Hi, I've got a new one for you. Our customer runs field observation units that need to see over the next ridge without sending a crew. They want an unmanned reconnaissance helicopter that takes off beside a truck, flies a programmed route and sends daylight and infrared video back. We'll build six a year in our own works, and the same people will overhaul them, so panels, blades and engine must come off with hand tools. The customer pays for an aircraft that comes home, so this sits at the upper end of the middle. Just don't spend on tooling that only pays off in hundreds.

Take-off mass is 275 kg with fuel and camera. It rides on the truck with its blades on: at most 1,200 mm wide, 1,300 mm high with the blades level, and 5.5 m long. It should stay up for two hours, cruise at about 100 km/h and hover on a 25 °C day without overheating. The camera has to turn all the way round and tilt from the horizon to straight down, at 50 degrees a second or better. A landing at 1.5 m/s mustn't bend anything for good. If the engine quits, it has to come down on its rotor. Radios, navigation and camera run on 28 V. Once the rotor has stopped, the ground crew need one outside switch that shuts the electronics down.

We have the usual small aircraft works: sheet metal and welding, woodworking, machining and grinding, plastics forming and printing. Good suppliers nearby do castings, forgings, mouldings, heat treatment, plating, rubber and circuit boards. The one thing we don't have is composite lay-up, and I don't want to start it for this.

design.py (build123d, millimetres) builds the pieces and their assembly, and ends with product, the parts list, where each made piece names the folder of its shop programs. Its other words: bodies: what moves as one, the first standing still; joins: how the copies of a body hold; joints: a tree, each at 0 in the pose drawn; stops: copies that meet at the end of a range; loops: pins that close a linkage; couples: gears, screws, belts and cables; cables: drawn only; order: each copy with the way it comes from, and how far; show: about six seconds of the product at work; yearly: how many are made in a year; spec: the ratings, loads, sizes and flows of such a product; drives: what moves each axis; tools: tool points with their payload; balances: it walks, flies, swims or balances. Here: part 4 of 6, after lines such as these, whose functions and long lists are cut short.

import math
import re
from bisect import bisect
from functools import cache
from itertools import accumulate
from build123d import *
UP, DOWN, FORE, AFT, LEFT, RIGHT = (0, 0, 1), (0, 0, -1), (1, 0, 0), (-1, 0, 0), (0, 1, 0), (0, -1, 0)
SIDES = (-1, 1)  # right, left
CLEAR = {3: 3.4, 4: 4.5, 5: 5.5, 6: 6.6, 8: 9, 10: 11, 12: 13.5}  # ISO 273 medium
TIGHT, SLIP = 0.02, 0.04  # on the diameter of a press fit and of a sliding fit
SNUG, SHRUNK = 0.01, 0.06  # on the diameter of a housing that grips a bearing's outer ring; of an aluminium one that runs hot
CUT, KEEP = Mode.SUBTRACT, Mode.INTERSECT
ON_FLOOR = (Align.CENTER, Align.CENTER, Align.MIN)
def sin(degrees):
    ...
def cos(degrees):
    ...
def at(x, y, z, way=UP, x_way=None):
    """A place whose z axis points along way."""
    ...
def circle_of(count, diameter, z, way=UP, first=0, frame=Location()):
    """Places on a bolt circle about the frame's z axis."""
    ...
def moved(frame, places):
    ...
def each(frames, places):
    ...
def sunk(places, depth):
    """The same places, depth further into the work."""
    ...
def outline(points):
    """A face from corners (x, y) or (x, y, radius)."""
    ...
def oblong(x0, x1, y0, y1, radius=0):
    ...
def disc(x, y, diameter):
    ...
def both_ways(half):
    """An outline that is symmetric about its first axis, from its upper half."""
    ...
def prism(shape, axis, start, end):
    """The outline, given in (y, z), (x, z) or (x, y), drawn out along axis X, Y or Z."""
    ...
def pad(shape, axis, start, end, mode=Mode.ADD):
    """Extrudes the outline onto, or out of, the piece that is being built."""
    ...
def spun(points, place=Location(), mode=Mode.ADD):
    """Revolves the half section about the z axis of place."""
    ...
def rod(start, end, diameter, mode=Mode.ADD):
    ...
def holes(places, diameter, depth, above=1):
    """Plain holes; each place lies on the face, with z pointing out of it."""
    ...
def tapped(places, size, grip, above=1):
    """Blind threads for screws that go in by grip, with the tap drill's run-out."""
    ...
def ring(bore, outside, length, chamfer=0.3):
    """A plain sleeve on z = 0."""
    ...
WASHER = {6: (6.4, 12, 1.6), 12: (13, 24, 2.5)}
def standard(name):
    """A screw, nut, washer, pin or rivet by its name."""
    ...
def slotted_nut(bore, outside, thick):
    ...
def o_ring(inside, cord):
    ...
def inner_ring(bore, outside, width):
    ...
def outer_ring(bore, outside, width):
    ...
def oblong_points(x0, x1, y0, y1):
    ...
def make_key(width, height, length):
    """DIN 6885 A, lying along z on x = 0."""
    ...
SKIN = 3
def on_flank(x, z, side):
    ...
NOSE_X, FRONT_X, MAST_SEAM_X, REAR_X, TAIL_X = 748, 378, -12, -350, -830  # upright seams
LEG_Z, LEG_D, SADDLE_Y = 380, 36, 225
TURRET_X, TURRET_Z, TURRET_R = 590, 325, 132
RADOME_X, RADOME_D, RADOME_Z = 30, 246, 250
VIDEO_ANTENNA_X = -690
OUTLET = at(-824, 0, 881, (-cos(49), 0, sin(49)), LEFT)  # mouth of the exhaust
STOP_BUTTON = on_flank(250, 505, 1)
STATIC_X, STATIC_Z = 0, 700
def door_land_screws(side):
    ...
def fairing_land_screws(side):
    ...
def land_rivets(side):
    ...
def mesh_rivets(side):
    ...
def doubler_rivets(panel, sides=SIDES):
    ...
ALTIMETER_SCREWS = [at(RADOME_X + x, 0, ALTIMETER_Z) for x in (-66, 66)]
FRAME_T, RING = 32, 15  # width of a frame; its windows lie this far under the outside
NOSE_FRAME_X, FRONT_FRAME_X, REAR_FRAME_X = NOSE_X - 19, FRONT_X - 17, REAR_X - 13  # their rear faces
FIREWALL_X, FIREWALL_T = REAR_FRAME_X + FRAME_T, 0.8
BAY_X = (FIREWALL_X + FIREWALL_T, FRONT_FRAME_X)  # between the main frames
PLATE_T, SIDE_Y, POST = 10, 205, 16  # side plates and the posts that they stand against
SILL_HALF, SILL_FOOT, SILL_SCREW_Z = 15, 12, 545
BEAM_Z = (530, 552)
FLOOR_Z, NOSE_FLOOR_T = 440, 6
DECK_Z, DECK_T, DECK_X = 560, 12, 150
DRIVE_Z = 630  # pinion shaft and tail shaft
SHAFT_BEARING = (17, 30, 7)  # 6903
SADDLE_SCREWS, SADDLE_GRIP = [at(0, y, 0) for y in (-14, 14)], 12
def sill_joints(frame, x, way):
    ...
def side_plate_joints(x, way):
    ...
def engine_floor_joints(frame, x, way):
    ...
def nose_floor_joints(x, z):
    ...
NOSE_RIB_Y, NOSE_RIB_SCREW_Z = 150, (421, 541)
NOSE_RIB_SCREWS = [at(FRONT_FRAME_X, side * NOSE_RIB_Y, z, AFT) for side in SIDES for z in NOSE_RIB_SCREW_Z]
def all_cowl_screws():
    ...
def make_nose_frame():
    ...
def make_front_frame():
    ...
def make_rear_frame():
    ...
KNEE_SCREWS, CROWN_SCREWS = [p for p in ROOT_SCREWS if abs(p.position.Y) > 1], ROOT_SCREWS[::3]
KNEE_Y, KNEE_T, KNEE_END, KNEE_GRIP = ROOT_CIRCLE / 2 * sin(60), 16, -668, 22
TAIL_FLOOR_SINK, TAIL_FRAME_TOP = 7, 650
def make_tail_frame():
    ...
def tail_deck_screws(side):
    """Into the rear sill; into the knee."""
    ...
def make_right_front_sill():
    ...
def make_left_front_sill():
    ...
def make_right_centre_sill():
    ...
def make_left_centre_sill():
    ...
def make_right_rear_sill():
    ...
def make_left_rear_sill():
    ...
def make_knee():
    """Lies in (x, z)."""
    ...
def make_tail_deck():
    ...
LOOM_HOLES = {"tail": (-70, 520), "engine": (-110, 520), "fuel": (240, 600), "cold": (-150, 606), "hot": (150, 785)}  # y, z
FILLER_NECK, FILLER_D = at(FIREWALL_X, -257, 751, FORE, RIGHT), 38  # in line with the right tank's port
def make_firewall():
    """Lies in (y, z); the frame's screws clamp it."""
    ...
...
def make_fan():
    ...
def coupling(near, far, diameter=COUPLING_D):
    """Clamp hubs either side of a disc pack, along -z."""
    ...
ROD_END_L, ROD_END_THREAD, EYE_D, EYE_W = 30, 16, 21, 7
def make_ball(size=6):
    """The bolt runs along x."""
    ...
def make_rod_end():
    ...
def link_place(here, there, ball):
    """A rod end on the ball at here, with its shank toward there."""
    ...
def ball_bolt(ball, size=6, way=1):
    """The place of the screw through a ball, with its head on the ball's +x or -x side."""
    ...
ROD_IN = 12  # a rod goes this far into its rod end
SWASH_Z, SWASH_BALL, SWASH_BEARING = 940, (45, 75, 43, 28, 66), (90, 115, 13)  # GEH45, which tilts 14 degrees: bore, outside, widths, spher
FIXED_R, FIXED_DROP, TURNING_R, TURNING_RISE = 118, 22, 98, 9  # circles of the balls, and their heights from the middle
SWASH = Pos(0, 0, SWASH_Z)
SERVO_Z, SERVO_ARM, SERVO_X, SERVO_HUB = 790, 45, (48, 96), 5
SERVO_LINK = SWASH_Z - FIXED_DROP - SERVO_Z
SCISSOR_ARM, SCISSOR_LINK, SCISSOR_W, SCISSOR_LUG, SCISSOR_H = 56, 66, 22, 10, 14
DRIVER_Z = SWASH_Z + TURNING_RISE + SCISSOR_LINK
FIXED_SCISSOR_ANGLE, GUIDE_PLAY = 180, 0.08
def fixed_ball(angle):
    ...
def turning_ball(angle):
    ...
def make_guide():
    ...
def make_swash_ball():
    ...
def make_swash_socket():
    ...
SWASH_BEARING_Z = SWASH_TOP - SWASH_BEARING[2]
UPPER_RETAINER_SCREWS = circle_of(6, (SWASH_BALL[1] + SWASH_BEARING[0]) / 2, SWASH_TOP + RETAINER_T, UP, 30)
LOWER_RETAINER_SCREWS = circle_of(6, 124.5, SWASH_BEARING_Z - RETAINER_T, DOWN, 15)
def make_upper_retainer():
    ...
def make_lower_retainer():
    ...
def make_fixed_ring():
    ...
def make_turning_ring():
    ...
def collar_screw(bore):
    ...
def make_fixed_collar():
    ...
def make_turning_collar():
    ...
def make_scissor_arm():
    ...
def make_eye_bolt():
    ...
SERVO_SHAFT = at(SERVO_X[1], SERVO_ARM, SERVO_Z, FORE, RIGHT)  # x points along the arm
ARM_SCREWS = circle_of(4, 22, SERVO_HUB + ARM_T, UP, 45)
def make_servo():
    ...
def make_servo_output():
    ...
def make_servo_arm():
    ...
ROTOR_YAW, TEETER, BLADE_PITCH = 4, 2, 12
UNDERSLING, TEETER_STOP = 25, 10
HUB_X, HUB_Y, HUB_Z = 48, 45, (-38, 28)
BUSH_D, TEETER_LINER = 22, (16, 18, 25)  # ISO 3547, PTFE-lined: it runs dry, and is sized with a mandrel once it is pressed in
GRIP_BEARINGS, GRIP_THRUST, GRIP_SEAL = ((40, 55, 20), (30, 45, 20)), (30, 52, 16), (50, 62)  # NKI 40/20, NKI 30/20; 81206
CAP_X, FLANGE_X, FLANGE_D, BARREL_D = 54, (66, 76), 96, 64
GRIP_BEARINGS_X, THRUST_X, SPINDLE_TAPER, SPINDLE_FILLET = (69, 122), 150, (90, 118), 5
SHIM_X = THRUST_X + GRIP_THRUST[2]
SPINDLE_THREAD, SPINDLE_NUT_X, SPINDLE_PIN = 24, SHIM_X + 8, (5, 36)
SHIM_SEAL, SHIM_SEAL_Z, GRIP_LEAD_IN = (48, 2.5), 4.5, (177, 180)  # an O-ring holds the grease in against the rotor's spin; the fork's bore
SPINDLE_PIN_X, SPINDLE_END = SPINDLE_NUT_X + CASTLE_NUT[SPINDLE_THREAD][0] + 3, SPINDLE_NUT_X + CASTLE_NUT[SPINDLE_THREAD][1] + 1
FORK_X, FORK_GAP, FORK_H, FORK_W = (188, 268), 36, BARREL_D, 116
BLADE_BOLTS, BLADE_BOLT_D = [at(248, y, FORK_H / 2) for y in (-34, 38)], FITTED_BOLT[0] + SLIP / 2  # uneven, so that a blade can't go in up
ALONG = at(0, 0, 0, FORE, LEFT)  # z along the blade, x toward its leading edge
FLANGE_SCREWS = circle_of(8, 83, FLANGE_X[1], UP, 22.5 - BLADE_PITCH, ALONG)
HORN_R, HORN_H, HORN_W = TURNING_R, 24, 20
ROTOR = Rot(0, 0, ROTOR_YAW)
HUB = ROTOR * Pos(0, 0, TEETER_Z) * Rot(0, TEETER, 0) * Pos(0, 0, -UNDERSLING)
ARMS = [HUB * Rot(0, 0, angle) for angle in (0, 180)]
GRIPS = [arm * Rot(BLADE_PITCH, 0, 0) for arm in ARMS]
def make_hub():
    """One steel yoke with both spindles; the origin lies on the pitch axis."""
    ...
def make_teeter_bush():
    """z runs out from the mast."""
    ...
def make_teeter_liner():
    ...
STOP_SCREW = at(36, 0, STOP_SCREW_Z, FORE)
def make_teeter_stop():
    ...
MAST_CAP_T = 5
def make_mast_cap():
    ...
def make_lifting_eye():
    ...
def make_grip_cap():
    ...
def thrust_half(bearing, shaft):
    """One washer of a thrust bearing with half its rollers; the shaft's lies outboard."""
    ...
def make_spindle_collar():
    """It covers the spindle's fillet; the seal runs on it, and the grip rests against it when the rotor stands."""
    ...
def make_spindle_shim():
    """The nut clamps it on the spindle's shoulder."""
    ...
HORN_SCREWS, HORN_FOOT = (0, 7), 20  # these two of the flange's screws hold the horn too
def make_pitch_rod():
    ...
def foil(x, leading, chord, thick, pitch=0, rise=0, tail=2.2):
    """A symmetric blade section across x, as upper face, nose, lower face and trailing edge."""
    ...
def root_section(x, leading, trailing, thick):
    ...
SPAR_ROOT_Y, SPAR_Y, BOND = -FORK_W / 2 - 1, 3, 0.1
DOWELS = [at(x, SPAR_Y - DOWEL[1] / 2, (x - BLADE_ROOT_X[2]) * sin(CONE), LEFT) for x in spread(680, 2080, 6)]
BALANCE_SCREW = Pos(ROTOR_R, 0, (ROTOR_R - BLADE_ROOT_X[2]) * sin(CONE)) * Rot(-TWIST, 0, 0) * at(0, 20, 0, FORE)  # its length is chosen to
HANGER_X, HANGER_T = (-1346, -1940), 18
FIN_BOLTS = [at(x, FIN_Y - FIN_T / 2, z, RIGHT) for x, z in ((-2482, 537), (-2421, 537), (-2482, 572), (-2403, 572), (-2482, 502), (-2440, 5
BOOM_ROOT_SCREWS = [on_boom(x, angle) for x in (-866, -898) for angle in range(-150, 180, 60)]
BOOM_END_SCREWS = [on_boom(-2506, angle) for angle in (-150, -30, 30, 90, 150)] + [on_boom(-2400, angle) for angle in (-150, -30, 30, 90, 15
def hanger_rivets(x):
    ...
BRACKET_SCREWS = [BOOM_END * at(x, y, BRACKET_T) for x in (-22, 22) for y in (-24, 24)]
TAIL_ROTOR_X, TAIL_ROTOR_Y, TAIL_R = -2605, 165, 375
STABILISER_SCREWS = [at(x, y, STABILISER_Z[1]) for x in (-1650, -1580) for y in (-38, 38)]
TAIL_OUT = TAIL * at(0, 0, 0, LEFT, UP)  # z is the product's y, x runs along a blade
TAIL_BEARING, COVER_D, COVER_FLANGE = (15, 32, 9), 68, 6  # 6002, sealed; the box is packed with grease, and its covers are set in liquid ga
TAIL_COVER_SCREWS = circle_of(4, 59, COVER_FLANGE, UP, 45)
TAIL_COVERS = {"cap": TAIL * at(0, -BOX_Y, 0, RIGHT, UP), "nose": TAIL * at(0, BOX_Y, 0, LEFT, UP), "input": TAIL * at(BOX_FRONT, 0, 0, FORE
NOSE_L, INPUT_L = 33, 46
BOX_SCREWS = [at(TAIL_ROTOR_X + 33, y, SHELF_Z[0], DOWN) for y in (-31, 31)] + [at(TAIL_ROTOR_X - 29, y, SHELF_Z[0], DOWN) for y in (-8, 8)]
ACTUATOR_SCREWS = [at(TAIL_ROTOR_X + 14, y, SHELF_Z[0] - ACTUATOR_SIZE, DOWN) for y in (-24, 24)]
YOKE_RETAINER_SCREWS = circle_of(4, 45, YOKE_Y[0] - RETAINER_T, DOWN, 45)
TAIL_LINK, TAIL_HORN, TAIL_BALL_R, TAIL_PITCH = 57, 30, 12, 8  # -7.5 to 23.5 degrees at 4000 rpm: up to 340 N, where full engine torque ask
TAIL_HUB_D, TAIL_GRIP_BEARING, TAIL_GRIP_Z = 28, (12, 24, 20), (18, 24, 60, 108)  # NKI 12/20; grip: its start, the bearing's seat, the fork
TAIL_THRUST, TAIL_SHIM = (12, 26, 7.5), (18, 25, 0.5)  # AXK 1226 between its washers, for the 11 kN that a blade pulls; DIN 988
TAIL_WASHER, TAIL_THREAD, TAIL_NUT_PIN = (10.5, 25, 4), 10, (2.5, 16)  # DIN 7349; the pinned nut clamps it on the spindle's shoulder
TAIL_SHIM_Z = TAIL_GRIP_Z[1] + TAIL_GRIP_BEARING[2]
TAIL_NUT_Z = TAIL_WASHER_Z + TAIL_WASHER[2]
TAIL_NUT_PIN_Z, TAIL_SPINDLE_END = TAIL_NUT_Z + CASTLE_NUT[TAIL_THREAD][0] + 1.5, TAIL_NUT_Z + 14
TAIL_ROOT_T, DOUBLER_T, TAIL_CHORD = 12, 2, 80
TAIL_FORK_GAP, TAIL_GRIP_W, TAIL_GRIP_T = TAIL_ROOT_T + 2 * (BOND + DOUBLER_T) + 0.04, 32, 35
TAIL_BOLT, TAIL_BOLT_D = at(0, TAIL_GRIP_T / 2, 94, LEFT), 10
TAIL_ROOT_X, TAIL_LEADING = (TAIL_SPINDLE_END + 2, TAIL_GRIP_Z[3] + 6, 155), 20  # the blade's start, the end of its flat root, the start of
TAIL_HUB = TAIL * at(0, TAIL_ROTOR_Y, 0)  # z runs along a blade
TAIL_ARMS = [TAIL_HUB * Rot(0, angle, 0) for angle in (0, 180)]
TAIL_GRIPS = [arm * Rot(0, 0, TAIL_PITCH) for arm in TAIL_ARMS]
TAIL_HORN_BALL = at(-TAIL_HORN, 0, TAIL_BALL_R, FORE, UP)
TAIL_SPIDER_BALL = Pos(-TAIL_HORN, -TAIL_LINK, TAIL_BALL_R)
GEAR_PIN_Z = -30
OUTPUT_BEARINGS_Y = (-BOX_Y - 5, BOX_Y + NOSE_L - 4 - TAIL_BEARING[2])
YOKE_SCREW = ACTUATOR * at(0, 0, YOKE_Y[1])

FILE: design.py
def make_tail_grip():
    z0, seat, fork, end = TAIL_GRIP_Z
    horn = (Rot(0, 0, -TAIL_PITCH) * TAIL_HORN_BALL).position
    half = TAIL_GRIP_T / 2
    with BuildPart() as part:
        pad(oblong(-TAIL_GRIP_W / 2, TAIL_GRIP_W / 2, -half, half, 8), "Z", z0, end)
        pad([(-10, -9), (horn.X - 5.5, horn.Y - 5.5, 5), (horn.X - 5.5, horn.Y + 5.5, 5), (-10, 11)], "Z", z0, z0 + 10)
        holes([at(0, 0, end)], TAIL_THRUST[1] + 0.2, end - TAIL_SHIM_Z)
        holes([at(0, 0, end)], TAIL_GRIP_BEARING[1] - SNUG, end - seat)
        holes([at(0, 0, seat)], 19.5, seat - z0 + 1)
        pad(oblong(-TAIL_FORK_GAP / 2, TAIL_FORK_GAP / 2, fork, end + 10, 4.1), "X", -20, 20, CUT)
        holes([TAIL_BOLT], TAIL_BOLT_D + SLIP, TAIL_GRIP_T + 1)
        holes([at(horn.X, horn.Y, z0, DOWN)], 4, 11)
    return part.part


def tail_trailing(x):
    return TAIL_LEADING - TAIL_CHORD + 0.53 * (TAIL_ROOT_X[2] - x)


def make_tail_blade():
    """Lies along x, with its leading edge toward +y."""
    x0, x1, x2 = TAIL_ROOT_X
    with BuildPart() as part:
        add(Solid.make_loft([*(root_section(x, TAIL_LEADING, tail_trailing(x), TAIL_ROOT_T) for x in (x0, x1)), *(foil(x, TAIL_LEADING, TAIL_CHORD, 9, tail=1.5) for x in (x2, TAIL_R))], ruled=True))
        holes([at(TAIL_BOLT.position.Z, 0, 10)], TAIL_BOLT_D + SLIP, 20)
    return part.part


def make_root_plate():
    """Bonded on each face of a tail blade's root, it takes the bolt's load off the laminate"""
    x0, x1, _ = TAIL_ROOT_X
    with BuildPart() as part:
        pad([(x0, TAIL_LEADING, 2), (x0, tail_trailing(x0), 2), (x1, tail_trailing(x1), 2), (x1, TAIL_LEADING, 2)], "Z", 0, DOUBLER_T)
        holes([at(TAIL_BOLT.position.Z, 0, DOUBLER_T)], TAIL_BOLT_D + SLIP, DOUBLER_T + 1)
    return part.part


# ================================================================ camera turret
PAN = Pos(TURRET_X, 0, TURRET_Z)
TURRET_TILT = 10
TILT = PAN * Rot(0, -TURRET_TILT, 0)
DRUM_Y, SHELL_T, LID_D, LID_T = 62, 4, 224, 10
ARM_Y, ARM_W = (66, 76), 70
YOKE_Z, YOKE_T = 143, 8
WINDOW_D, WINDOW_X, WINDOW_T = 70, 123, 3
TILT_MOTOR_D, TILT_MOTOR_Y = 84, (26, DRUM_Y - 6)
ON_LEFT = at(0, 0, 0, LEFT, UP)
TILT_MOTOR_SCREWS = circle_of(4, 70, DRUM_Y, UP, 45, ON_LEFT)
TILT_OUTPUT_SCREWS = circle_of(4, 30, ARM_Y[1], UP, 45, ON_LEFT)
IDLER = (12, 21, 5)  # 6801
LID_SCREWS = [Rot(0, angle, 0) * at(115.5, LID_T / 2 - DRUM_Y, 0, FORE) for angle in range(25, 360, 45)]
CAMERA_SCREWS = [at(x, -DRUM_Y, z, RIGHT) for x in (-55, 55) for z in (-30, 30)]
ARM_TOP_SCREWS = [at(x, side * sum(ARM_Y) / 2, YOKE_Z + YOKE_T) for side in SIDES for x in (-22, 22)]
PAN_OUTPUT_SCREWS = circle_of(6, 64, YOKE_Z, DOWN)
CHEEK_SCREWS = [Rot(0, 0, angle) * at(TURRET_R, 0, YOKE_Z + YOKE_T / 2, FORE) for angle in (25, 90, 155)]
PAN_MOTOR_Z = (YOKE_Z + YOKE_T + 10, BEAM_Z[1] - TURRET_Z)
RIM_R, RIM_SEAT, RIM_ANGLES = 92, 88, range(180, 361, 45)  # screws round the lower half of each cheek, into spokes of its arm
RIM_SCREWS = [at(RIM_R * cos(angle), RIM_SEAT, RIM_R * sin(angle), LEFT) for angle in RIM_ANGLES]


def make_turret_drum():
    with BuildPart() as part:
        outer, inner = (lambda y, r=r: (-math.sqrt(r * r - y * y), y) for r in (TURRET_R, TURRET_R - SHELL_T))
        seat, wall = LID_T - DRUM_Y, TILT_MOTOR_Y[1]
        with BuildSketch():
            with BuildLine():
                ThreePointArc(outer(-DRUM_Y), outer(0), outer(DRUM_Y))
                Polyline(outer(DRUM_Y), (-23, DRUM_Y), (-23, wall), inner(wall))
                ThreePointArc(inner(wall), inner(0), inner(seat + 3))
                Polyline(inner(seat + 3), (3 - LID_D / 2, seat + 3), (3 - LID_D / 2, seat), (-LID_D / 2 - 0.2, seat), (-LID_D / 2 - 0.2, -DRUM_Y), outer(-DRUM_Y))
            make_face()
        revolve(axis=Axis.Y)
        rod((WINDOW_X - 4, 0, 0), (WINDOW_X + 3, 0, 0), WINDOW_D + 10)
        holes([at(WINDOW_X, 0, 0, FORE)], WINDOW_D + 0.2, 0, 20)
        holes([at(WINDOW_X, 0, 0, FORE)], WINDOW_D - 6, 10)
        holes(TILT_MOTOR_SCREWS, CLEAR[4], 7)
        holes(LID_SCREWS, CLEAR[3], 6)
        holes(LID_SCREWS, 6.4, 0, 8)
    return part.part


def make_window():
    with BuildPart() as part:
        Cylinder(WINDOW_D / 2, WINDOW_T, align=ON_FLOOR)
    return part.part


LID_PLACE = at(0, -DRUM_Y, 0, LEFT, FORE)


def make_drum_lid():
    with BuildPart() as part:
        Cylinder(LID_D / 2, LID_T, align=ON_FLOOR)
        holes([at(0, y, LID_T) for y in (-68, 68)], 56, LID_T + 1)
        holes([at(0, 0, LID_T)], IDLER[1] - SNUG, LID_T + 1)
        holes(moved(LID_PLACE.inverse(), CAMERA_SCREWS), CLEAR[4], LID_T + 1)
        tapped(moved(LID_PLACE.inverse(), sunk(LID_SCREWS, 115.5 - LID_D / 2)), 3, 6.5)
    return part.part


def make_camera():
    y0 = LID_T - DRUM_Y
    with BuildPart() as part:
        pad(oblong(-72, 72, -44, 44, 8), "Y", y0, TILT_MOTOR_Y[0] - 4)
        spun([(0, 56), (31, 56), (31, 100, 1), (27, 100), (27, 97), (0, 98)], ALONG)
        tapped(sunk(CAMERA_SCREWS, LID_T), 4, 6)
    return part.part


def torque_motor(diameter, z0, z1, hub):
    """The case of a torque motor whose output leaves at z0."""
    way = 1 if z1 > z0 else -1
    spun([(hub / 2 + 0.2, z0), (diameter / 2, z0, 1), (diameter / 2, z1, 1), (8, z1), (8, z0 + way * 16), (hub / 2 + 0.2, z0 + way * 16)])


def make_tilt_motor():
    with BuildPart() as part:
        torque_motor(TILT_MOTOR_D, TILT_MOTOR_Y[1], TILT_MOTOR_Y[0], 42)
        tapped(moved(ON_LEFT.inverse(), sunk(TILT_MOTOR_SCREWS, 6)), 4, 6)
    return part.part


def make_tilt_output():
    with BuildPart() as part:
        spun(oblong_points(8, 21, TILT_MOTOR_Y[1] - 15.8, ARM_Y[0]))
        tapped(moved(ON_LEFT.inverse(), sunk(TILT_OUTPUT_SCREWS, PLATE_T)), 4, 6)
    return part.part


def make_pan_motor():
    with BuildPart() as part:
        torque_motor(120, *PAN_MOTOR_Z, 80)
        tapped(moved(PAN.inverse(), sunk(PAN_SCREWS, NOSE_FLOOR_T)), 6, 10)
    return part.part


def make_pan_output():
    with BuildPart() as part:
        spun(oblong_points(8, 40, YOKE_Z + YOKE_T, PAN_MOTOR_Z[0] + 15.8))
        tapped(sunk(PAN_OUTPUT_SCREWS, YOKE_T), 5, 8)
    return part.part


def turret_arm(driven):
    """Lies in (x, y), where y is the turret's z."""
    with BuildPart() as part:
        pad([(-ARM_W / 2, YOKE_Z), (-ARM_W / 2, -ARM_W / 2, ARM_W / 2), (ARM_W / 2, -ARM_W / 2, ARM_W / 2), (ARM_W / 2, YOKE_Z)], "Z", 0, PLATE_T)
        add([prism(oblong(0, RIM_R + 7, -7, 7, 6), "Z", 0, PLATE_T).rotate(Axis.Z, angle) for angle in RIM_ANGLES])
        holes([at(p.position.X, p.position.Z, PLATE_T) for p in RIM_SCREWS], 4, PLATE_T + 1)
        pad(oblong(-18, 18, 45, 112, 12), "Z", -1, PLATE_T + 1, CUT)
        holes([at(0, 0, PLATE_T)], 16 if driven else IDLER[0] - TIGHT, PLATE_T + 1)
        if driven:
            holes(circle_of(4, 30, PLATE_T, UP, 45), CLEAR[4], PLATE_T + 1)
        tapped([at(p.position.X, YOKE_Z, PLATE_T / 2, LEFT) for p in ARM_TOP_SCREWS[:2]], 5, 12)
    return part.part

def make_driven_arm():
    return turret_arm(True)


def make_idler_arm():
    return turret_arm(False)


def make_turret_yoke():
    with BuildPart() as part:
        rod((0, 0, YOKE_Z), (0, 0, YOKE_Z + YOKE_T), 2 * (TURRET_R - SKIN) - 0.2)
        holes([at(x, 0, YOKE_Z + YOKE_T) for x in (-84, 84)], 56, YOKE_T + 1)
        holes([at(0, 0, YOKE_Z + YOKE_T)], 16, YOKE_T + 1)
        holes(PAN_OUTPUT_SCREWS + ARM_TOP_SCREWS, CLEAR[5], YOKE_T + 1)
        tapped(sunk(CHEEK_SCREWS + moved(Rot(0, 0, 180), CHEEK_SCREWS), SKIN + 0.1), 4, 7)
    return part.part


COLLAR_Z = 62


def make_turret_cheek():
    """One side of the ball, with its half of the collar."""
    top = YOKE_Z + YOKE_T + 3
    with BuildPart() as part:
        with BuildSketch(Plane.XZ):
            with BuildLine():
                for r in (TURRET_R, TURRET_R - SKIN):
                    CenterArc((0, 0), r, -90, 90)
                    Line((r, 0), (r, top))
                Line((0, -TURRET_R), (0, SKIN - TURRET_R))
                Line((TURRET_R, top), (TURRET_R - SKIN, top))
            make_face()
        revolve(axis=Axis.Z, revolution_arc=180)
        pad([(-1, 200), (0.3, 200), (0.3, COLLAR_Z), (DRUM_Y + 1, COLLAR_Z), (DRUM_Y + 1, -200), (-1, -200)], "X", -200, 200, CUT)
        add([prism(disc(p.position.X, p.position.Z, 13), "Y", ARM_Y[1], TURRET_R) & Solid.make_sphere(TURRET_R - 1) for p in RIM_SCREWS])
        holes(RIM_SCREWS, CLEAR[4], RIM_SEAT - ARM_Y[1] + 1)
        holes(RIM_SCREWS, 8.2, 0, 20)
        holes(CHEEK_SCREWS, CLEAR[4], SKIN + 1)
    return part.part


# ================================================================ avionics
BOARD_SIZE, BOARD_T, BOARD_Z = (160, 100), 1.6, 9
BOARD_SCREWS = [at(x, y, BOARD_Z + BOARD_T) for x in (-74, 74) for y in (-44, 44)]
# The plugs of each board: how far along it, and on its rear (1) or front (-1) edge
POWER_PLUGS = {"swash servo 1": (54, 1), "swash servo 2": (18, 1), "swash servo 3": (0, 1), "engine": (-18, 1), "tail servo": (-36, 1), "tail light": (-54, 1),
               "stop": (62, -1), "red light": (52, -1), "link": (40, -1), "battery": (20, -1), "regulator": (-8, -1), "turret": (-30, -1), "video": (-46, -1), "green light": (-60, -1)}
CONTROL_PLUGS = {"altimeter": (-56, 1), "pickup": (-36, 1), "oil": (-16, 1), "fuel level": (0, 1), "link": (-54, -1), "inertial": (-20, -1), "radio": (20, -1)}
PLUG_Z, PEG_Y = BOARD_Z + 8, 45.2
CASE_LID_T = 2
CASE_LID_SCREWS = [at(x, y, CASE_SIZE[2] + CASE_LID_T) for x in (5 - CASE_SIZE[0] / 2, CASE_SIZE[0] / 2 - 5) for y in (5 - CASE_SIZE[1] / 2, CASE_SIZE[1] / 2 - 5)]
LOOM_SLOT = (136, 11, 24)  # length; from, to above the floor


def make_avionics_case():
    length, width, height = CASE_SIZE
    x, y = length / 2 - CASE_WALL, width / 2 - CASE_WALL
    with BuildPart() as part:
        pad(oblong(-length / 2, length / 2, -width / 2, width / 2, 5), "Z", 0, height)
        pad(oblong(-length / 2 - LUG, length / 2 + LUG, -width / 2, width / 2, 6), "Z", 0, LUG_T)
        pad(both_ways([(x, y - 14, 6), (x - 14, y, 6), (14 - x, y, 6), (-x, y - 14, 6)]), "Z", BOARD_Z, height + 1, CUT)
        pad(both_ways([(x, 39, 6), (69, 39, 5), (69, y, 6), (-69, y, 6), (-69, 39, 5), (-x, 39, 6)]), "Z", CASE_WALL, BOARD_Z, CUT)
        for side in SIDES:
            pad(oblong(-LOOM_SLOT[0] / 2, LOOM_SLOT[0] / 2, *LOOM_SLOT[1:], 5.9), "Y", side * (y - 2), side * width, CUT)
        holes(CASE_FEET, CLEAR[5], LUG_T + 1)
        holes(sunk(BOARD_SCREWS, BOARD_T), 3, BOARD_Z + 1)
        tapped(sunk(CASE_LID_SCREWS, CASE_LID_T), 3, 6)
    return part.part


def make_avionics_lid():
    length, width, _ = CASE_SIZE
    with BuildPart() as part:
        pad(oblong(-length / 2, length / 2, -width / 2, width / 2, 5), "Z", 0, CASE_LID_T)
        holes(moved(Pos(0, 0, -CASE_SIZE[2]), CASE_LID_SCREWS), CLEAR[3], CASE_LID_T + 1)
    return part.part


def board_outline():
    return outline(oblong(-BOARD_SIZE[0] / 2, BOARD_SIZE[0] / 2, -BOARD_SIZE[1] / 2, BOARD_SIZE[1] / 2, 3))


def bare_board(plugs):
    with BuildPart() as part:
        pad(board_outline(), "Z", 0, BOARD_T)
        holes([at(along, edge * PEG_Y, BOARD_T) for name, (along, edge) in plugs.items() if name not in ("battery", "regulator")], 3, BOARD_T + 1)  # pegs of the Micro-Fit sockets
        holes(moved(Pos(0, 0, -BOARD_Z), BOARD_SCREWS), 3.2, BOARD_T + 1)
    return part.part


def make_power_board():
    return bare_board(POWER_PLUGS)


def make_control_board():
    return bare_board(CONTROL_PLUGS)


def boxed_unit(kind):
    """A bought box on two lugs, with ribs on its lid and two round connectors."""
    length, width, height = EARS[kind]
    with BuildPart() as part:
        pad(oblong(-length / 2, length / 2, -width / 2, width / 2, 5), "Z", 0, height)
        pad(oblong(-length / 2 - LUG, length / 2 + LUG, -width / 2, width / 2, 5), "Z", 0, LUG_T)
        if kind in ("radio", "controller", "regulator", "tracker"):
            add([prism(oblong(-length, length, y, y + 5), "Z", height - 6, height) for y in range(12 - width // 2, width // 2 - 12, 10)], mode=CUT)
        for x in (-length / 4, length / 4):
            rod((x, 0, height - 7), (x, 0, height + 8), 18)
        holes(lug_screws(kind), CLEAR[5], LUG_T + 1)
    return part.part


def make_nose_antenna():
    with BuildPart() as part:
        pad(oblong(-20, 20, -60, 60, 8), "Z", 0, ANTENNA_FOOT)
        spun([(0, 0), (20, 0), (20, 14), (34, 24), (34, 75, 12), (0, 75)])
        holes(NOSE_ANTENNA_SCREWS, CLEAR[5], ANTENNA_FOOT + 1)
    return part.part


def make_sky_antenna():
    with BuildPart() as part:
        pad(oblong(-20, 20, -60, 60, 8), "Z", 0, ANTENNA_FOOT)
        spun([(0, 0), (12, 0), (12, SKY_ANTENNA_H - 24), (38, SKY_ANTENNA_H - 20), (38, SKY_ANTENNA_H, 10), (0, SKY_ANTENNA_H)])
        holes(NOSE_ANTENNA_SCREWS, CLEAR[5], ANTENNA_FOOT + 1)
    return part.part


def make_static_port():
    with BuildPart() as part:
        spun([(0.6, -20), (2, -20), (2, -12), (4, -12, 0.6), (4, 0.03), (7, 0.03), (7, 0.5), (5, 1.2), (0.6, 1.2)])
    return part.part


def make_video_antenna():
    with BuildPart() as part:
        spun([(0, 0), (28, 0), (28, -60), (22, -70), (22, -165, 8), (0, -165)])
        tapped([at(p.position.X - VIDEO_ANTENNA_X, 0, 0) for p in VIDEO_SCREWS], 5, 10)
    return part.part


def make_altimeter():
    with BuildPart() as part:
        pad(oblong(-55, 55, -45, 45, 8), "Z", 0, 50)
        pad(oblong(-74, 74, -12, 12, 6), "Z", 0, 2)
        holes([at(p.position.X - RADOME_X, 0, 2) for p in ALTIMETER_SCREWS], 3.9, 3)
    return part.part


def make_filler_neck():
    """Its bulkhead thread points along +z."""
    with BuildPart() as part:
        r = FILLER_D / 2
        spun([(0, -105), (r, -105, 4), (r, 0), (12, 0), (12, 15), (SPIGOT_D / 2, 15), (SPIGOT_D / 2, 15 + SPIGOT_L), (0, 15 + SPIGOT_L)])
        spun([(0, 0), (r - 1, 0), (r - 1, 62), (27, 62), (27, 76, 3), (0, 76)], at(0, 0, -84, (cos(55), sin(55), 0)))  # the coupling points down and out, to the fuel door
    return part.part


def make_stop_button():
    with BuildPart() as part:
        spun([(0, -22), (6, -22, 0.7), (6, 0.03), (9, 0.03), (9, 3), (5, 3), (5, 8, 1), (0, 8)])
    return part.part


# ================================================================ where the copies stand
UPRIGHT = Rot(90, 0, 0)  # stands a plate that lies in (x, y) up
TANKS = [Pos(sum(TANK_X) / 2, 0, TANK_Z[0]) * Rot(0, 0, turn) * Pos(0, SIDE_Y + PLATE_T / 2 + TANK_T, 0) for turn in (180, 0)]
TANK_FACE = TANK_LENGTH / 2 - TANK_END_IN
TANK_ENDS = [tank * Plane.YZ.offset(x).location for tank in TANKS for x in (-TANK_FACE, TANK_FACE - TANK_T)]
HOSE_TAILS = each(TANKS, [*(at(end * TANK_FACE, *TANK_PORT, (end, 0, 0)) for end in SIDES), at(0, -TANK_T, TANK_OUTLET_Z, RIGHT)])
SADDLES = [Pos(x, side * SADDLE_Y, LEG_Z) for x in (REAR_X, FRONT_X) for side in SIDES]
SADDLE_LINERS = each(SADDLES, [Rot(0, turn + LINER_ARC / 2, 0) for turn in (-90, 90)])  # upper, lower
SOCKETS = [socket_place(x, side) for side in SIDES for x in (REAR_X, FRONT_X)]
SKID_CAPS = [at(x - end * SKID_D / 2, side * SKID_Y, SKID_D / 2, (end, 0, 0)) for side in SIDES for x, end in zip(SKID_X, SIDES)]
MAIN_RATIO, TAIL_RATIO = (BEVELS[gear][1] / BEVELS[gear][2] for gear in ("wheel", "tail wheel"))
PINION = INPUT * Rot(0, 0, -ROTOR_YAW * MAIN_RATIO)
PINION_SHIMS = [INPUT * Pos(0, 0, PINION_BEARINGS_Z[0] + z) for z in (PINION_BEARING[2], -SHIM_T)]
SHAFT_BEARINGS = [at(x, 0, DRIVE_Z, FORE) for x in (TAIL_X, *(x - SHAFT_BEARING[2] / 2 for x in HANGER_X))]
TAIL_BEARINGS = [TAIL_COVERS["input"] * Pos(0, 0, INPUT_L - TAIL_BEARING[2]), *(TAIL_OUT * Pos(0, 0, y) for y in OUTPUT_BEARINGS_Y)]
TAIL_BLADES = each(TAIL_GRIPS, [at(0, 0, 0, RIGHT, UP)])
ROOT_PLATES = each(TAIL_BLADES, [Pos(0, 0, z) for z in (TAIL_ROOT_T / 2 + BOND, -TAIL_ROOT_T / 2 - BOND - DOUBLER_T)])
STATIC_PORTS = [on_flank(STATIC_X, STATIC_Z, side) for side in SIDES]
SERVOS = [Rot(0, 0, angle) for angle in SERVO_ANGLES]
TEETER_BUSHES = [HUB * at(0, 0, UNDERSLING, way) for way in (RIGHT, LEFT)]
SPINDLES = [arm * ALONG for arm in ARMS]
BARRELS = [grip * ALONG for grip in GRIPS]
CASES = [POWER_CASE, CONTROL_CASE]

# Each link joins two balls: three from the servos to the fixed ring, two from the turning ring to the horns.
LINKS = [(servo * Pos(FIXED_R, 0, SERVO_Z), fixed_ball(angle)) for servo, angle in zip(SERVOS, SERVO_ANGLES)]
LINKS += [(ROTOR * turning_ball(angle), arm * Pos(0, HORN_R, 0)) for angle, arm in zip((90, 270), ARMS)]
LINK_ENDS = [link_place(a.position, b.position, a) for pair in LINKS for a, b in (pair, pair[::-1])]
SCISSOR_BALLS = [fixed_ball(FIXED_SCISSOR_ANGLE), ROTOR * turning_ball(0)]
KNEES = [ball * Pos(0, 0, way * SCISSOR_LINK) for ball, way in zip(SCISSOR_BALLS, SIDES)]
SCISSOR_ARMS = [knee * Pos(-SCISSOR_ARM, 0, 0) for knee in KNEES]
COLLARS = [knee * Pos(-r, 0, 0) for knee, r in zip(KNEES, (FIXED_R, TURNING_R))]
BALLS = [ball for pair in LINKS for ball in pair] + SCISSOR_BALLS
ROD_ENDS = LINK_ENDS + [link_place(ball.position, knee.position, ball) for ball, knee in zip(SCISSOR_BALLS, KNEES)]
SERVO_ROD = SERVO_LINK - 2 * (ROD_END_L - ROD_IN)
TAIL_BALLS = [arm * ball for arm in TAIL_ARMS for ball in (TAIL_SPIDER_BALL, TAIL_HORN_BALL)]


def nuts(places, grip):
    """Places for the nuts of these bolts."""
    return [place * at(0, 0, -grip, DOWN) for place in places]


def lifted(places):
    """Heads bear on their rims: they stand higher where the skin runs out into the boom."""
    return [place * Pos(0, 0, 0.16 if place.position.X < TAIL_X + FRAME_T else 0.07) for place in places]


@cache
def fasteners():
    """For each use, the standard part and its places. Screws without a lock nut are set in thread locker."""
    both = lambda places: places(-1) + places(1)
    return {
        "Deck screw": ("ISO10642 M6x25", [at(x, side * (SIDE_Y + PLATE_T / 2), DECK_Z - DECK_T / 2, (0, side, 0)) for side in SIDES for x in DECK_SCREW_X]),
        "Frame screw": ("ISO4762 M5x45", side_plate_joints(FRONT_FRAME_X + FRAME_T, FORE) + side_plate_joints(REAR_FRAME_X, AFT)),
        "Engine floor screw": ("ISO4762 M5x45", engine_floor_joints("rear", BAY_X[0], FORE)),
        "Engine rib screw": ("ISO10642 M5x20", ENGINE_RIB_SCREWS),
        "Nose rib screw": ("ISO4762 M5x45", NOSE_RIB_SCREWS),
        "Tail frame screw": ("ISO4762 M5x40", engine_floor_joints("tail", TAIL_X + TAIL_FLOOR_SINK, AFT)),
        "Sill screw": ("ISO4762 M5x55", sill_joints("front", BAY_X[1] - SILL_FOOT, AFT)),
        "Longeron screw": ("ISO4762 M8x60", sill_joints("rear", BAY_X[0] + SILL_FOOT, FORE)),
        "Knee foot screw": ("ISO10642 M8x30", KNEE_FOOT_SCREWS),
        "Knee head screw": ("ISO4762 M6x16", both(lambda side: tail_deck_screws(side)[1])),
        "Tail deck screw": ("ISO4762 M6x20", both(lambda side: tail_deck_screws(side)[0])),
        "Tray screw": ("ISO4762 M5x16", TRAY_SCREWS),
        "Fuel module screw": ("ISO4762 M5x10", lug_screws("fuel", FUEL_MODULE)),
        "Nose frame screw": ("ISO4762 M5x40", sill_joints("nose", NOSE_FRAME_X + FRAME_T, FORE)),
        "Rear sill screw": ("ISO4762 M5x20", sill_joints("tail", TAIL_X + FRAME_T + SILL_FOOT, FORE)),
        "Nose floor screw": ("ISO4762 M5x16", nose_floor_joints(FRONT_FRAME_X, NOSE_DECK) + nose_floor_joints(NOSE_FRAME_X, NOSE_DECK)),
        "Trim bolt": ("ISO4762 M8x120", TRIM_BOLTS),
        "Trim nut": ("ISO7040 M8", nuts(TRIM_BOLTS, NOSE_FLOOR_T + TRIM_COUNT * TRIM_SIZE[2])),
        "Saddle screw": ("ISO4762 M6x16", each(SADDLES, [at(0, p.position.Y, SADDLE_SINK, DOWN) for p in SADDLE_SCREWS])),
        "Saddle cap screw": ("ISO4762 M6x30", each(SADDLES, CAP_SCREWS)),
        "Socket screw": ("ISO7380 M5x10", each(SOCKETS, SOCKET_SCREWS)),
        "Leg bolt": ("ISO7380 M6x55", each(SOCKETS, [LEG_BOLT])),
        "Leg nut": ("ISO7040 M6", nuts(each(SOCKETS, [LEG_BOLT]), SOCKET_D - 2)),
        "Tank screw": ("ISO4762 M6x12", [at(x, side * (SIDE_Y + PLATE_T / 2 + TANK_T), z, (0, side, 0)) for side in SIDES for x, z in TANK_SCREWS]),
        "Filler nut": ("ISO4035 M24x1.5", [FILLER_NECK * Pos(0, 0, FIREWALL_T)]),
        "Radiator screw": ("ISO10642 M6x25", radiator_screws()),
        "Shroud screw": ("ISO7380 M5x10", SHROUD_SCREWS),
        "Fan screw": ("ISO4762 M5x12", each(FANS, FAN_SCREWS)),
        "Mount screw": ("ISO4762 M8x20", mounts(FLOOR_Z, DOWN)),
        "Engine screw": ("ISO4762 M8x20", mounts(LUG_Z + 12, UP)),
        "Header screw": ("ISO4762 M8x20", HEADER_SCREWS),
        "Throttle screw": ("ISO4762 M6x16", THROTTLE_SCREWS),
        "Bell screw": ("ISO4762 M5x10", BELL_SCREWS),
        "Pinch screw": ("ISO4762 M8x25", moved(BRIDGE, PINCH_SCREWS)),
        "Engine bay screw": ("ISO4762 M5x12", lug_screws("controller", CONTROLLER)),
        "Video antenna screw": ("ISO4762 M5x20", VIDEO_SCREWS),
        "Gearbox screw": ("ISO4762 M8x30", CASE_SCREWS),
        "Cover screw": ("ISO4762 M6x25", COVER_SCREWS),
        "Sump screw": ("ISO4762 M5x30", SUMP_SCREWS),
        "Cartridge screw": ("ISO4762 M6x20", CARTRIDGE_SCREWS),
        "Guide screw": ("ISO4762 M5x16", GUIDE_SCREWS),
        "Servo screw": ("ISO4762 M6x16", servo_feet()),
        "Servo arm screw": ("ISO4762 M4x12", each(SERVOS, moved(SERVO_SHAFT, ARM_SCREWS))),
        "Upper retainer screw": ("ISO7380 M3x8", moved(SWASH, UPPER_RETAINER_SCREWS)),
        "Lower retainer screw": ("ISO7380 M4x8", moved(ROTOR * SWASH, LOWER_RETAINER_SCREWS)),
        "Servo ball screw": ("ISO4762 M6x25", [ball_bolt(low) for low, _ in LINKS[:3]]),
        "Fixed ring screw": ("ISO4762 M6x30", [ball_bolt(ball) for ball in (*(high for _, high in LINKS[:3]), SCISSOR_BALLS[0])]),
        "Turning ring screw": ("ISO4762 M6x30", [ball_bolt(ball) for ball in (*(low for low, _ in LINKS[3:]), SCISSOR_BALLS[1])]),
        "Horn ball screw": ("ISO4762 M6x30", [ball_bolt(high, way=-1) for _, high in LINKS[3:]]),
        "Servo rod": (f"ROD M6x{SERVO_ROD}", [end * Pos(0, 0, ROD_END_L - ROD_IN + SERVO_ROD) for end in LINK_ENDS[:6:2]]),
        "Link nut": ("ISO4035 M6", sunk(ROD_ENDS, -ROD_END_L)),
        "Dog screw": ("ISO4028 M8x12", [COLLARS[0] * collar_screw(GUIDE_D - GUIDE_PLAY)]),
        "Collar screw": ("ISO4026 M8x8", [COLLARS[1] * collar_screw(MAST_D)]),
        "Driver pin": ("ISO2338 6x55", [ROTOR * at(0, -DRIVER_PIN[1] / 2, DRIVER_Z, LEFT)]),
        "Stop pin": ("ISO2338 8x60", [ROTOR * at(-STOP_PIN[1] / 2, 0, STOP_PIN_Z, FORE)]),
        "Scissor pin": ("ISO2338 6x22", each(SCISSOR_ARMS, [at(x, -SCISSOR_W / 2, 0, LEFT) for x in (0, SCISSOR_ARM)])),
        "Teeter pin": ("ISO8734 16x90", [ROTOR * at(0, -HUB_Y, TEETER_Z, LEFT)]),
        "Teeter pin screw": ("ISO4026 M12x10", [ROTOR * Pos(0, 0, TEETER_Z + TEETER_PIN[0] / 2 + 10)]),
        "Stop screw": ("ISO4762 M5x25", [ROTOR * Rot(0, 0, turn) * STOP_SCREW for turn in (0, 180)]),
        "Spindle nut": ("DIN935 M24x1.5", sunk(SPINDLES, -SPINDLE_NUT_X)),
        "Spindle pin": ("ISO2338 5x36", each(ARMS, [at(SPINDLE_PIN_X, -SPINDLE_PIN[1] / 2, 0, LEFT)])),
        "Grip screw": ("ISO4762 M6x20", each(GRIPS, [p for k, p in enumerate(FLANGE_SCREWS) if k not in HORN_SCREWS])),
        "Horn screw": ("ISO4762 M6x40", each(GRIPS, sunk([FLANGE_SCREWS[k] for k in HORN_SCREWS], -HORN_FOOT))),
        "Blade dowel": ("ISO2338 6x40", each(GRIPS, DOWELS)),
        "Balance screw": ("ISO4026 M8x30", each(GRIPS, [BALANCE_SCREW])),
        "Blade washer": ("ISO7089 M12", each(GRIPS, BLADE_BOLTS + nuts(BLADE_BOLTS, FORK_H))),
        "Blade bolt": ("DIN609 M12x90", each(GRIPS, sunk(BLADE_BOLTS, -WASHER[12][2]))),
        "Blade nut": ("ISO7040 M12", nuts(each(GRIPS, BLADE_BOLTS), FORK_H + WASHER[12][2])),
        "Boom root screw": ("ISO4762 M8x70", KNEE_SCREWS),
        "Short root screw": ("ISO4762 M8x45", CROWN_SCREWS),
        "Boom screw": ("ISO7380 M5x8", BOOM_ROOT_SCREWS + BOOM_END_SCREWS),
        "Hanger rivet": ("RIVET 4x7", hanger_rivets(HANGER_X[0]) + hanger_rivets(HANGER_X[1])),
        "Stabiliser screw": ("ISO7380 M5x20", STABILISER_SCREWS),
        "Fin washer": ("ISO7089 M6", FIN_BOLTS),
        "Long fin screw": ("ISO7380 M6x40", sunk(FIN_BOLTS[:2], -1.6)),
        "Fin screw": ("ISO7380 M6x30", sunk(FIN_BOLTS[2:], -1.6)),
        "Bracket screw": ("ISO4762 M6x22", BRACKET_SCREWS),
        "Tail gearbox screw": ("ISO4762 M5x20", BOX_SCREWS),
        "Tail cover screw": ("ISO4762 M4x12", each(TAIL_COVERS.values(), TAIL_COVER_SCREWS)),
        "Actuator screw": ("ISO4762 M5x55", ACTUATOR_SCREWS),
        "Yoke screw": ("ISO4762 M8x25", [YOKE_SCREW]),
        "Yoke retainer screw": ("ISO7380 M3x8", moved(TAIL_OUT, YOKE_RETAINER_SCREWS)),
        "Tail pin": ("ISO8734 5x26", [TAIL_OUT * at(-13, 0, GEAR_PIN_Z - 1.5, FORE), TAIL_HUB * at(-13, 0, 0, FORE)]),
        "Tail spindle nut": ("DIN935 M10", sunk(TAIL_ARMS, -TAIL_NUT_Z)),
        "Tail nut pin": ("ISO2338 2.5x16", each(TAIL_ARMS, [at(-TAIL_NUT_PIN[1] / 2, 0, TAIL_NUT_PIN_Z, FORE)])),
        "Tail ball screw": ("ISO4762 M4x20", [ball_bolt(ball, 4, -1) for ball in TAIL_BALLS]),
        "Tail blade bolt": ("ISO7379 10x35", each(TAIL_GRIPS, [TAIL_BOLT])),
        "Tail blade nut": ("ISO7040 M8", nuts(each(TAIL_GRIPS, [TAIL_BOLT]), TAIL_GRIP_T)),
        "Pan motor screw": ("ISO4762 M6x16", PAN_SCREWS),
        "Pan output screw": ("ISO4762 M5x16", moved(PAN, PAN_OUTPUT_SCREWS)),
        "Turret arm screw": ("ISO4762 M5x20", moved(PAN, ARM_TOP_SCREWS)),
        "Tilt output screw": ("ISO4762 M4x16", moved(PAN, TILT_OUTPUT_SCREWS)),
        "Idler pin": ("ISO2338 12x20", [PAN * at(0, -ARM_Y[1], 0, LEFT)]),
        "Cheek screw": ("ISO7380 M4x10", each([PAN, PAN * Rot(0, 0, 180)], CHEEK_SCREWS)),
        "Rim screw": ("ISO7380 M4x20", each([PAN, PAN * Rot(0, 0, 180)], RIM_SCREWS)),
        "Tilt motor screw": ("ISO7380 M4x12", moved(TILT, TILT_MOTOR_SCREWS)),
        "Camera screw": ("ISO7380 M4x16", moved(TILT, CAMERA_SCREWS)),
        "Drum screw": ("ISO7380 M3x10", moved(TILT, LID_SCREWS)),
        "Avionics screw": ("ISO4762 M5x10", nose_lug_screws()),
        "Board screw": ("ISO4762 M3x8", each(CASES, BOARD_SCREWS)),
        "Lid screw": ("ISO7380 M3x8", each(CASES, CASE_LID_SCREWS)),
        "Altimeter screw": ("TAPPING 3.5x9.5", sunk(ALTIMETER_SCREWS, -2)),
        "Button nut": ("ISO4035 M12", nuts([STOP_BUTTON], SKIN + 0.32)),
        "Port nut": ("ISO4035 M8", nuts(STATIC_PORTS, SKIN + 0.1)),
        "Land rivet": ("RIVET 3x8", both(land_rivets)),
        "Grille rivet": ("RIVET 3x6", both(mesh_rivets)),
        "Pylon rivet": ("RIVET 3x6", doubler_rivets("rear cowl")),
        "Centre belly rivet": ("RIVET 3x6", doubler_rivets("centre belly")),
        "Rear belly rivet": ("RIVET 3x6", doubler_rivets("rear belly")),
        "Land screw": ("TAPPING 3.5x13", lifted(both(door_land_screws) + both(fairing_land_screws))),
        "Cowl screw": ("ISO7380 M4x8", lifted(all_cowl_screws())),
    }


def fitted(use):
    name, places = fasteners()[use]
    return placed(standard(name), places)


def placed(piece, places):
    return [place * piece for place in places]


if __name__ == "__main__":
    assembly = Compound(children=[
        make_nose_frame(),  # Nose frame-1
        make_front_frame(),  # Front frame-1
        make_rear_frame(),  # Rear frame-1
        make_tail_frame(),  # Tail frame-1
        make_right_front_sill(),  # Right front sill-1
        make_left_front_sill(),  # Left front sill-1
        make_right_centre_sill(),  # Right centre sill-1
        make_left_centre_sill(),  # Left centre sill-1
        make_right_rear_sill(),  # Right rear sill-1
        make_left_rear_sill(),  # Left rear sill-1
        Plane.YZ.offset(FIREWALL_X).location * make_firewall(),  # Firewall-1
        *placed(make_grommet(), [at(FIREWALL_X, y, z, FORE) for y, z in LOOM_HOLES.values()]),  # Grommet
        Pos(0, -DECK_Y, 0) * UPRIGHT * make_right_side_plate(),  # Right side plate-1
        Pos(0, DECK_Y + PLATE_T, 0) * UPRIGHT * make_left_side_plate(),  # Left side plate-1
        make_deck(),  # Deck-1
        make_engine_floor(),  # Engine floor-1
        *placed(make_knee(), [Pos(0, side * KNEE_Y + KNEE_T / 2, 0) * UPRIGHT for side in SIDES]),  # Knee
        make_tail_deck(),  # Tail deck-1
        *placed(make_engine_rib(), [Pos(0, side * ENGINE_RIB_Y + PLATE_T / 2, 0) * UPRIGHT for side in SIDES]),  # Engine rib
        *placed(make_nose_rib(), [Pos(0, side * NOSE_RIB_Y + PLATE_T / 2, 0) * UPRIGHT for side in SIDES]),  # Nose rib
        make_nose_floor(),  # Nose floor-1
        *placed(make_trim_weight(), TRIM_WEIGHTS),  # Trim weight
        *placed(make_saddle(), SADDLES),  # Saddle

        *placed(make_saddle_cap(), SADDLES),  # Saddle cap
        *placed(make_saddle_liner(), SADDLE_LINERS),  # Saddle liner
        *placed(make_cross_tube(), [Pos(x, 0, LEG_Z) for x in (REAR_X, FRONT_X)]),  # Cross tube
        *placed(make_socket(), SOCKETS),  # Socket
        *placed(make_skid(), [socket_place(0, side) for side in SIDES]),  # Skid
        *placed(make_skid_cap(), SKID_CAPS),  # Skid cap
        *placed(make_tank_shell(), TANKS),  # Tank shell
        *placed(make_tank_back(), [tank * UPRIGHT for tank in TANKS]),  # Tank back
        *placed(make_tank_end(), TANK_ENDS),  # Tank end
        *placed(make_hose_tail(), HOSE_TAILS),  # Hose tail
        FILLER_NECK * make_filler_neck(),  # Filler neck-1
        make_fuel_tray(),  # Fuel tray-1
        FUEL_MODULE * make_fuel_module(),  # Fuel pump-1
        make_radiator(),  # Radiator-1
        make_shroud(),  # Shroud-1
        *placed(make_shroud_side(), [Pos(0, y, 0) * UPRIGHT for y in (-RADIATOR_Y, RADIATOR_Y + SHROUD_T)]),  # Shroud side
        *placed(make_fan(), FANS),  # Fan
        *placed(make_engine_mount(), mounts(FLOOR_TOP, UP)),  # Engine mount
        make_engine(),  # Engine-1
        CRANK * make_crankshaft(),  # Crankshaft-1
        make_throttle_body(),  # Throttle body-1
        make_muffler(),  # Muffler-1
        OUTLET * make_exhaust_bell(),  # Exhaust bell-1
        OUTLET * make_exhaust_rim(),  # Exhaust rim-1
        CONTROLLER * boxed_unit("controller"),  # Engine controller-1
        CRANK * Pos(CRANK_NOSE / 2 - 4, 0, SHOES_Z[0] + 4) * make_key(*CLUTCH_KEY),  # Clutch key-1
        CRANK * make_clutch_shoes(),  # Clutch shoes-1
        CRANK * make_clutch_drum(),  # Clutch drum-1
        BRIDGE * Pos(0, 0, sum(PULLEY_Z) / 2) * make_belt(),  # Belt-1
        BRIDGE * make_bridge(),  # Bridge-1
        BRIDGE * Pos(0, ECCENTRIC, 0) * make_eccentric(),  # Eccentric-1
        CRANK * Pos(0, 0, BRIDGE_Z[0]) * inner_ring(*NOSE_BEARING),  # Nose bearing inner-1
        CRANK * Pos(0, 0, BRIDGE_Z[0]) * outer_ring(*NOSE_BEARING),  # Nose bearing outer-1
        CRANK * Pos(0, 0, BRIDGE_Z[0] + NOSE_BEARING[2]) * slotted_nut(*CRANK_NUT),  # Crank nut-1
        make_gearbox_case(),  # Gearbox case-1
        make_gearbox_cover(),  # Gearbox cover-1
        Pos(0, 0, COVER_SEAL_Z) * o_ring(*COVER_SEAL),  # Cover seal-1
        make_sump(),  # Sump-1
        Pos(0, 0, SUMP_SEAL_Z) * o_ring(*SUMP_SEAL),  # Sump seal-1
        DRAIN * screw_in_unit(10, 10, 16, 6, 20),  # Drain plug-1
        FILLER * screw_in_unit(12, 12, 19, 8, 10),  # Oil filler-1
        PICKUP * screw_in_unit(12, PICKUP_REACH, 17, 6, 20),  # Rotor pickup-1
        SIGHT_GLASS * screw_in_unit(12, 12, 19, 6),  # Sight glass-1
        THERMOMETER * screw_in_unit(12, 20, 17, 6, 20),  # Oil thermometer-1
        ROTOR * make_mast(),  # Mast-1
        ROTOR * APEX * make_crown_wheel(),  # Crown wheel-1
        Pos(0, 0, THRUST_Z + THRUST_BEARING[2]) * ring(*WHEEL_SHIM, 0.1),  # Wheel shim-1
        *placed(make_key(*WHEEL_KEY), [ROTOR * Rot(0, 0, turn) * Pos(MAST_SEAT / 2 - 5, 0, WHEEL_KEY_Z) for turn in (0, 180)]),  # Wheel key
        Pos(0, 0, THRUST_Z) * inner_ring(*THRUST_BEARING),  # Lift bearing inner-1
        Pos(0, 0, THRUST_Z) * outer_ring(*THRUST_BEARING),  # Lift bearing outer-1
        at(0, 0, THRUST_Z, DOWN) * slotted_nut(*MAST_NUT),  # Mast nut-1
        Pos(0, 0, MAST_BEARING_Z) * inner_ring(*MAST_BEARING),  # Mast bearing inner-1
        Pos(0, 0, MAST_BEARING_Z) * outer_ring(*MAST_BEARING),  # Mast bearing outer-1
        Pos(0, 0, NECK_TOP - SEAL_T) * lip_seal(*MAST_BEARING[:2]),  # Mast seal-1
        INPUT * make_cartridge(),  # Cartridge-1
        INPUT * Pos(0, 0, CARTRIDGE_SEAL_Z) * o_ring(*CARTRIDGE_SEAL),  # Cartridge seal-1
        PINION * make_pinion(),  # Pinion-1
        *placed(inner_ring(*PINION_BEARING), [INPUT * Pos(0, 0, z) for z in PINION_BEARINGS_Z]),  # Pinion bearing inner
        *placed(outer_ring(*PINION_BEARING), [INPUT * Pos(0, 0, z) for z in PINION_BEARINGS_Z]),  # Pinion bearing outer
        INPUT * Pos(0, 0, PINION_BEARINGS_Z[1] + PINION_BEARING[2]) * make_pinion_spacer(),  # Pinion spacer-1
        *placed(ring(*PINION_SHIM, 0.1), PINION_SHIMS),  # Pinion shim
        INPUT * Pos(0, 0, PULLEY_Z[1]) * make_seal_sleeve(),  # Seal sleeve-1
        INPUT * at(0, 0, CARTRIDGE_END + 1 + SEAL_T, DOWN) * lip_seal(SEAL_SLEEVE_D, PINION_BEARING[1]),  # Pinion seal-1
        PINION * Pos(PINION_BEARING[0] / 2 - 4, 0, PULLEY_Z[0] + 6) * make_key(*PINION_KEY),  # Pinion key-1
        PINION * make_freewheel_hub(),  # Freewheel hub-1
        PINION * make_freewheel_ring(),  # Freewheel ring-1
        PINION * FREEWHEEL_KEY * make_key(*PINION_KEY),  # Freewheel key-1
        PINION * make_upper_pulley(),  # Upper pulley-1
        PINION * at(0, 0, PULLEY_Z[0], DOWN) * slotted_nut(*PINION_NUT),  # Pinion nut-1
        INPUT * Pos(0, 0, PINION_END + 22) * coupling(SHAFT_D, SHAFT_D),  # Front coupling-1
        make_guide(),  # Guide-1
        SWASH * make_swash_ball(),  # Swash ball-1
        SWASH * make_swash_socket(),  # Swash socket-1
        SWASH * make_fixed_ring(),  # Fixed ring-1
        SWASH * Pos(0, 0, SWASH_BEARING_Z) * inner_ring(*SWASH_BEARING),  # Swash bearing inner-1
        SWASH * Pos(0, 0, SWASH_BEARING_Z) * outer_ring(*SWASH_BEARING),  # Swash bearing outer-1
        ROTOR * SWASH * make_turning_ring(),  # Turning ring-1
        SWASH * make_upper_retainer(),  # Upper retainer-1
        ROTOR * SWASH * make_lower_retainer(),  # Lower retainer-1
        COLLARS[0] * make_fixed_collar(),  # Fixed collar-1
        COLLARS[1] * make_turning_collar(),  # Turning collar-1
        *placed(make_scissor_arm(), SCISSOR_ARMS),  # Scissor arm
        *placed(make_eye_bolt(), [KNEES[0], KNEES[1] * Rot(180, 0, 0)]),  # Eye bolt
        *placed(make_servo(), SERVOS),  # Servo
        *placed(make_servo_output(), each(SERVOS, [SERVO_SHAFT])),  # Servo output
        *placed(make_servo_arm(), each(SERVOS, [SERVO_SHAFT])),  # Servo arm
        *placed(make_ball(), BALLS),  # Ball
        *placed(make_rod_end(), ROD_ENDS),  # Rod end
        *placed(make_pitch_rod(), sunk(LINK_ENDS[6::2], ROD_IN - ROD_END_L)),  # Pitch rod
        *placed(make_teeter_stop(), [ROTOR * Rot(0, 0, turn) for turn in (0, 180)]),  # Teeter stop
        HUB * make_hub(),  # Hub-1
        *placed(make_teeter_bush(), TEETER_BUSHES),  # Teeter bush
        *placed(make_teeter_liner(), sunk(TEETER_BUSHES, TEETER_LINER[2] - HUB_Y)),  # Teeter liner
        make_mast_cap(),  # Mast cap-1
        ROTOR * Pos(0, 0, MAST_TOP + MAST_CAP_T) * make_lifting_eye(),  # Lifting eye-1
        *placed(make_spindle_collar(), SPINDLES),  # Spindle collar
        *placed(make_grip_cap(), BARRELS),  # Grip cap
        *placed(lip_seal(*GRIP_SEAL), each(BARRELS, [at(0, 0, CAP_X + SEAL_T, DOWN)])),  # Grip seal
        *placed(thrust_half(GRIP_THRUST, False), sunk(BARRELS, -THRUST_X)),  # Thrust housing washer
        *placed(thrust_half(GRIP_THRUST, True), sunk(SPINDLES, -THRUST_X)),  # Thrust shaft washer
        *placed(make_spindle_shim(), sunk(SPINDLES, -SHIM_X)),  # Spindle shim
        *placed(o_ring(*SHIM_SEAL), sunk(SPINDLES, -SHIM_X - SHIM_SEAL_Z)),  # Shim seal
        *placed(inner_ring(*GRIP_BEARINGS[0]), sunk(SPINDLES, -GRIP_BEARINGS_X[0])),  # Spindle bearing inner
        *placed(outer_ring(*GRIP_BEARINGS[0]), sunk(SPINDLES, -GRIP_BEARINGS_X[0])),  # Spindle bearing outer
        *placed(inner_ring(*GRIP_BEARINGS[1]), sunk(SPINDLES, -GRIP_BEARINGS_X[1])),  # Outboard bearing inner
        *placed(outer_ring(*GRIP_BEARINGS[1]), sunk(SPINDLES, -GRIP_BEARINGS_X[1])),  # Outboard bearing outer
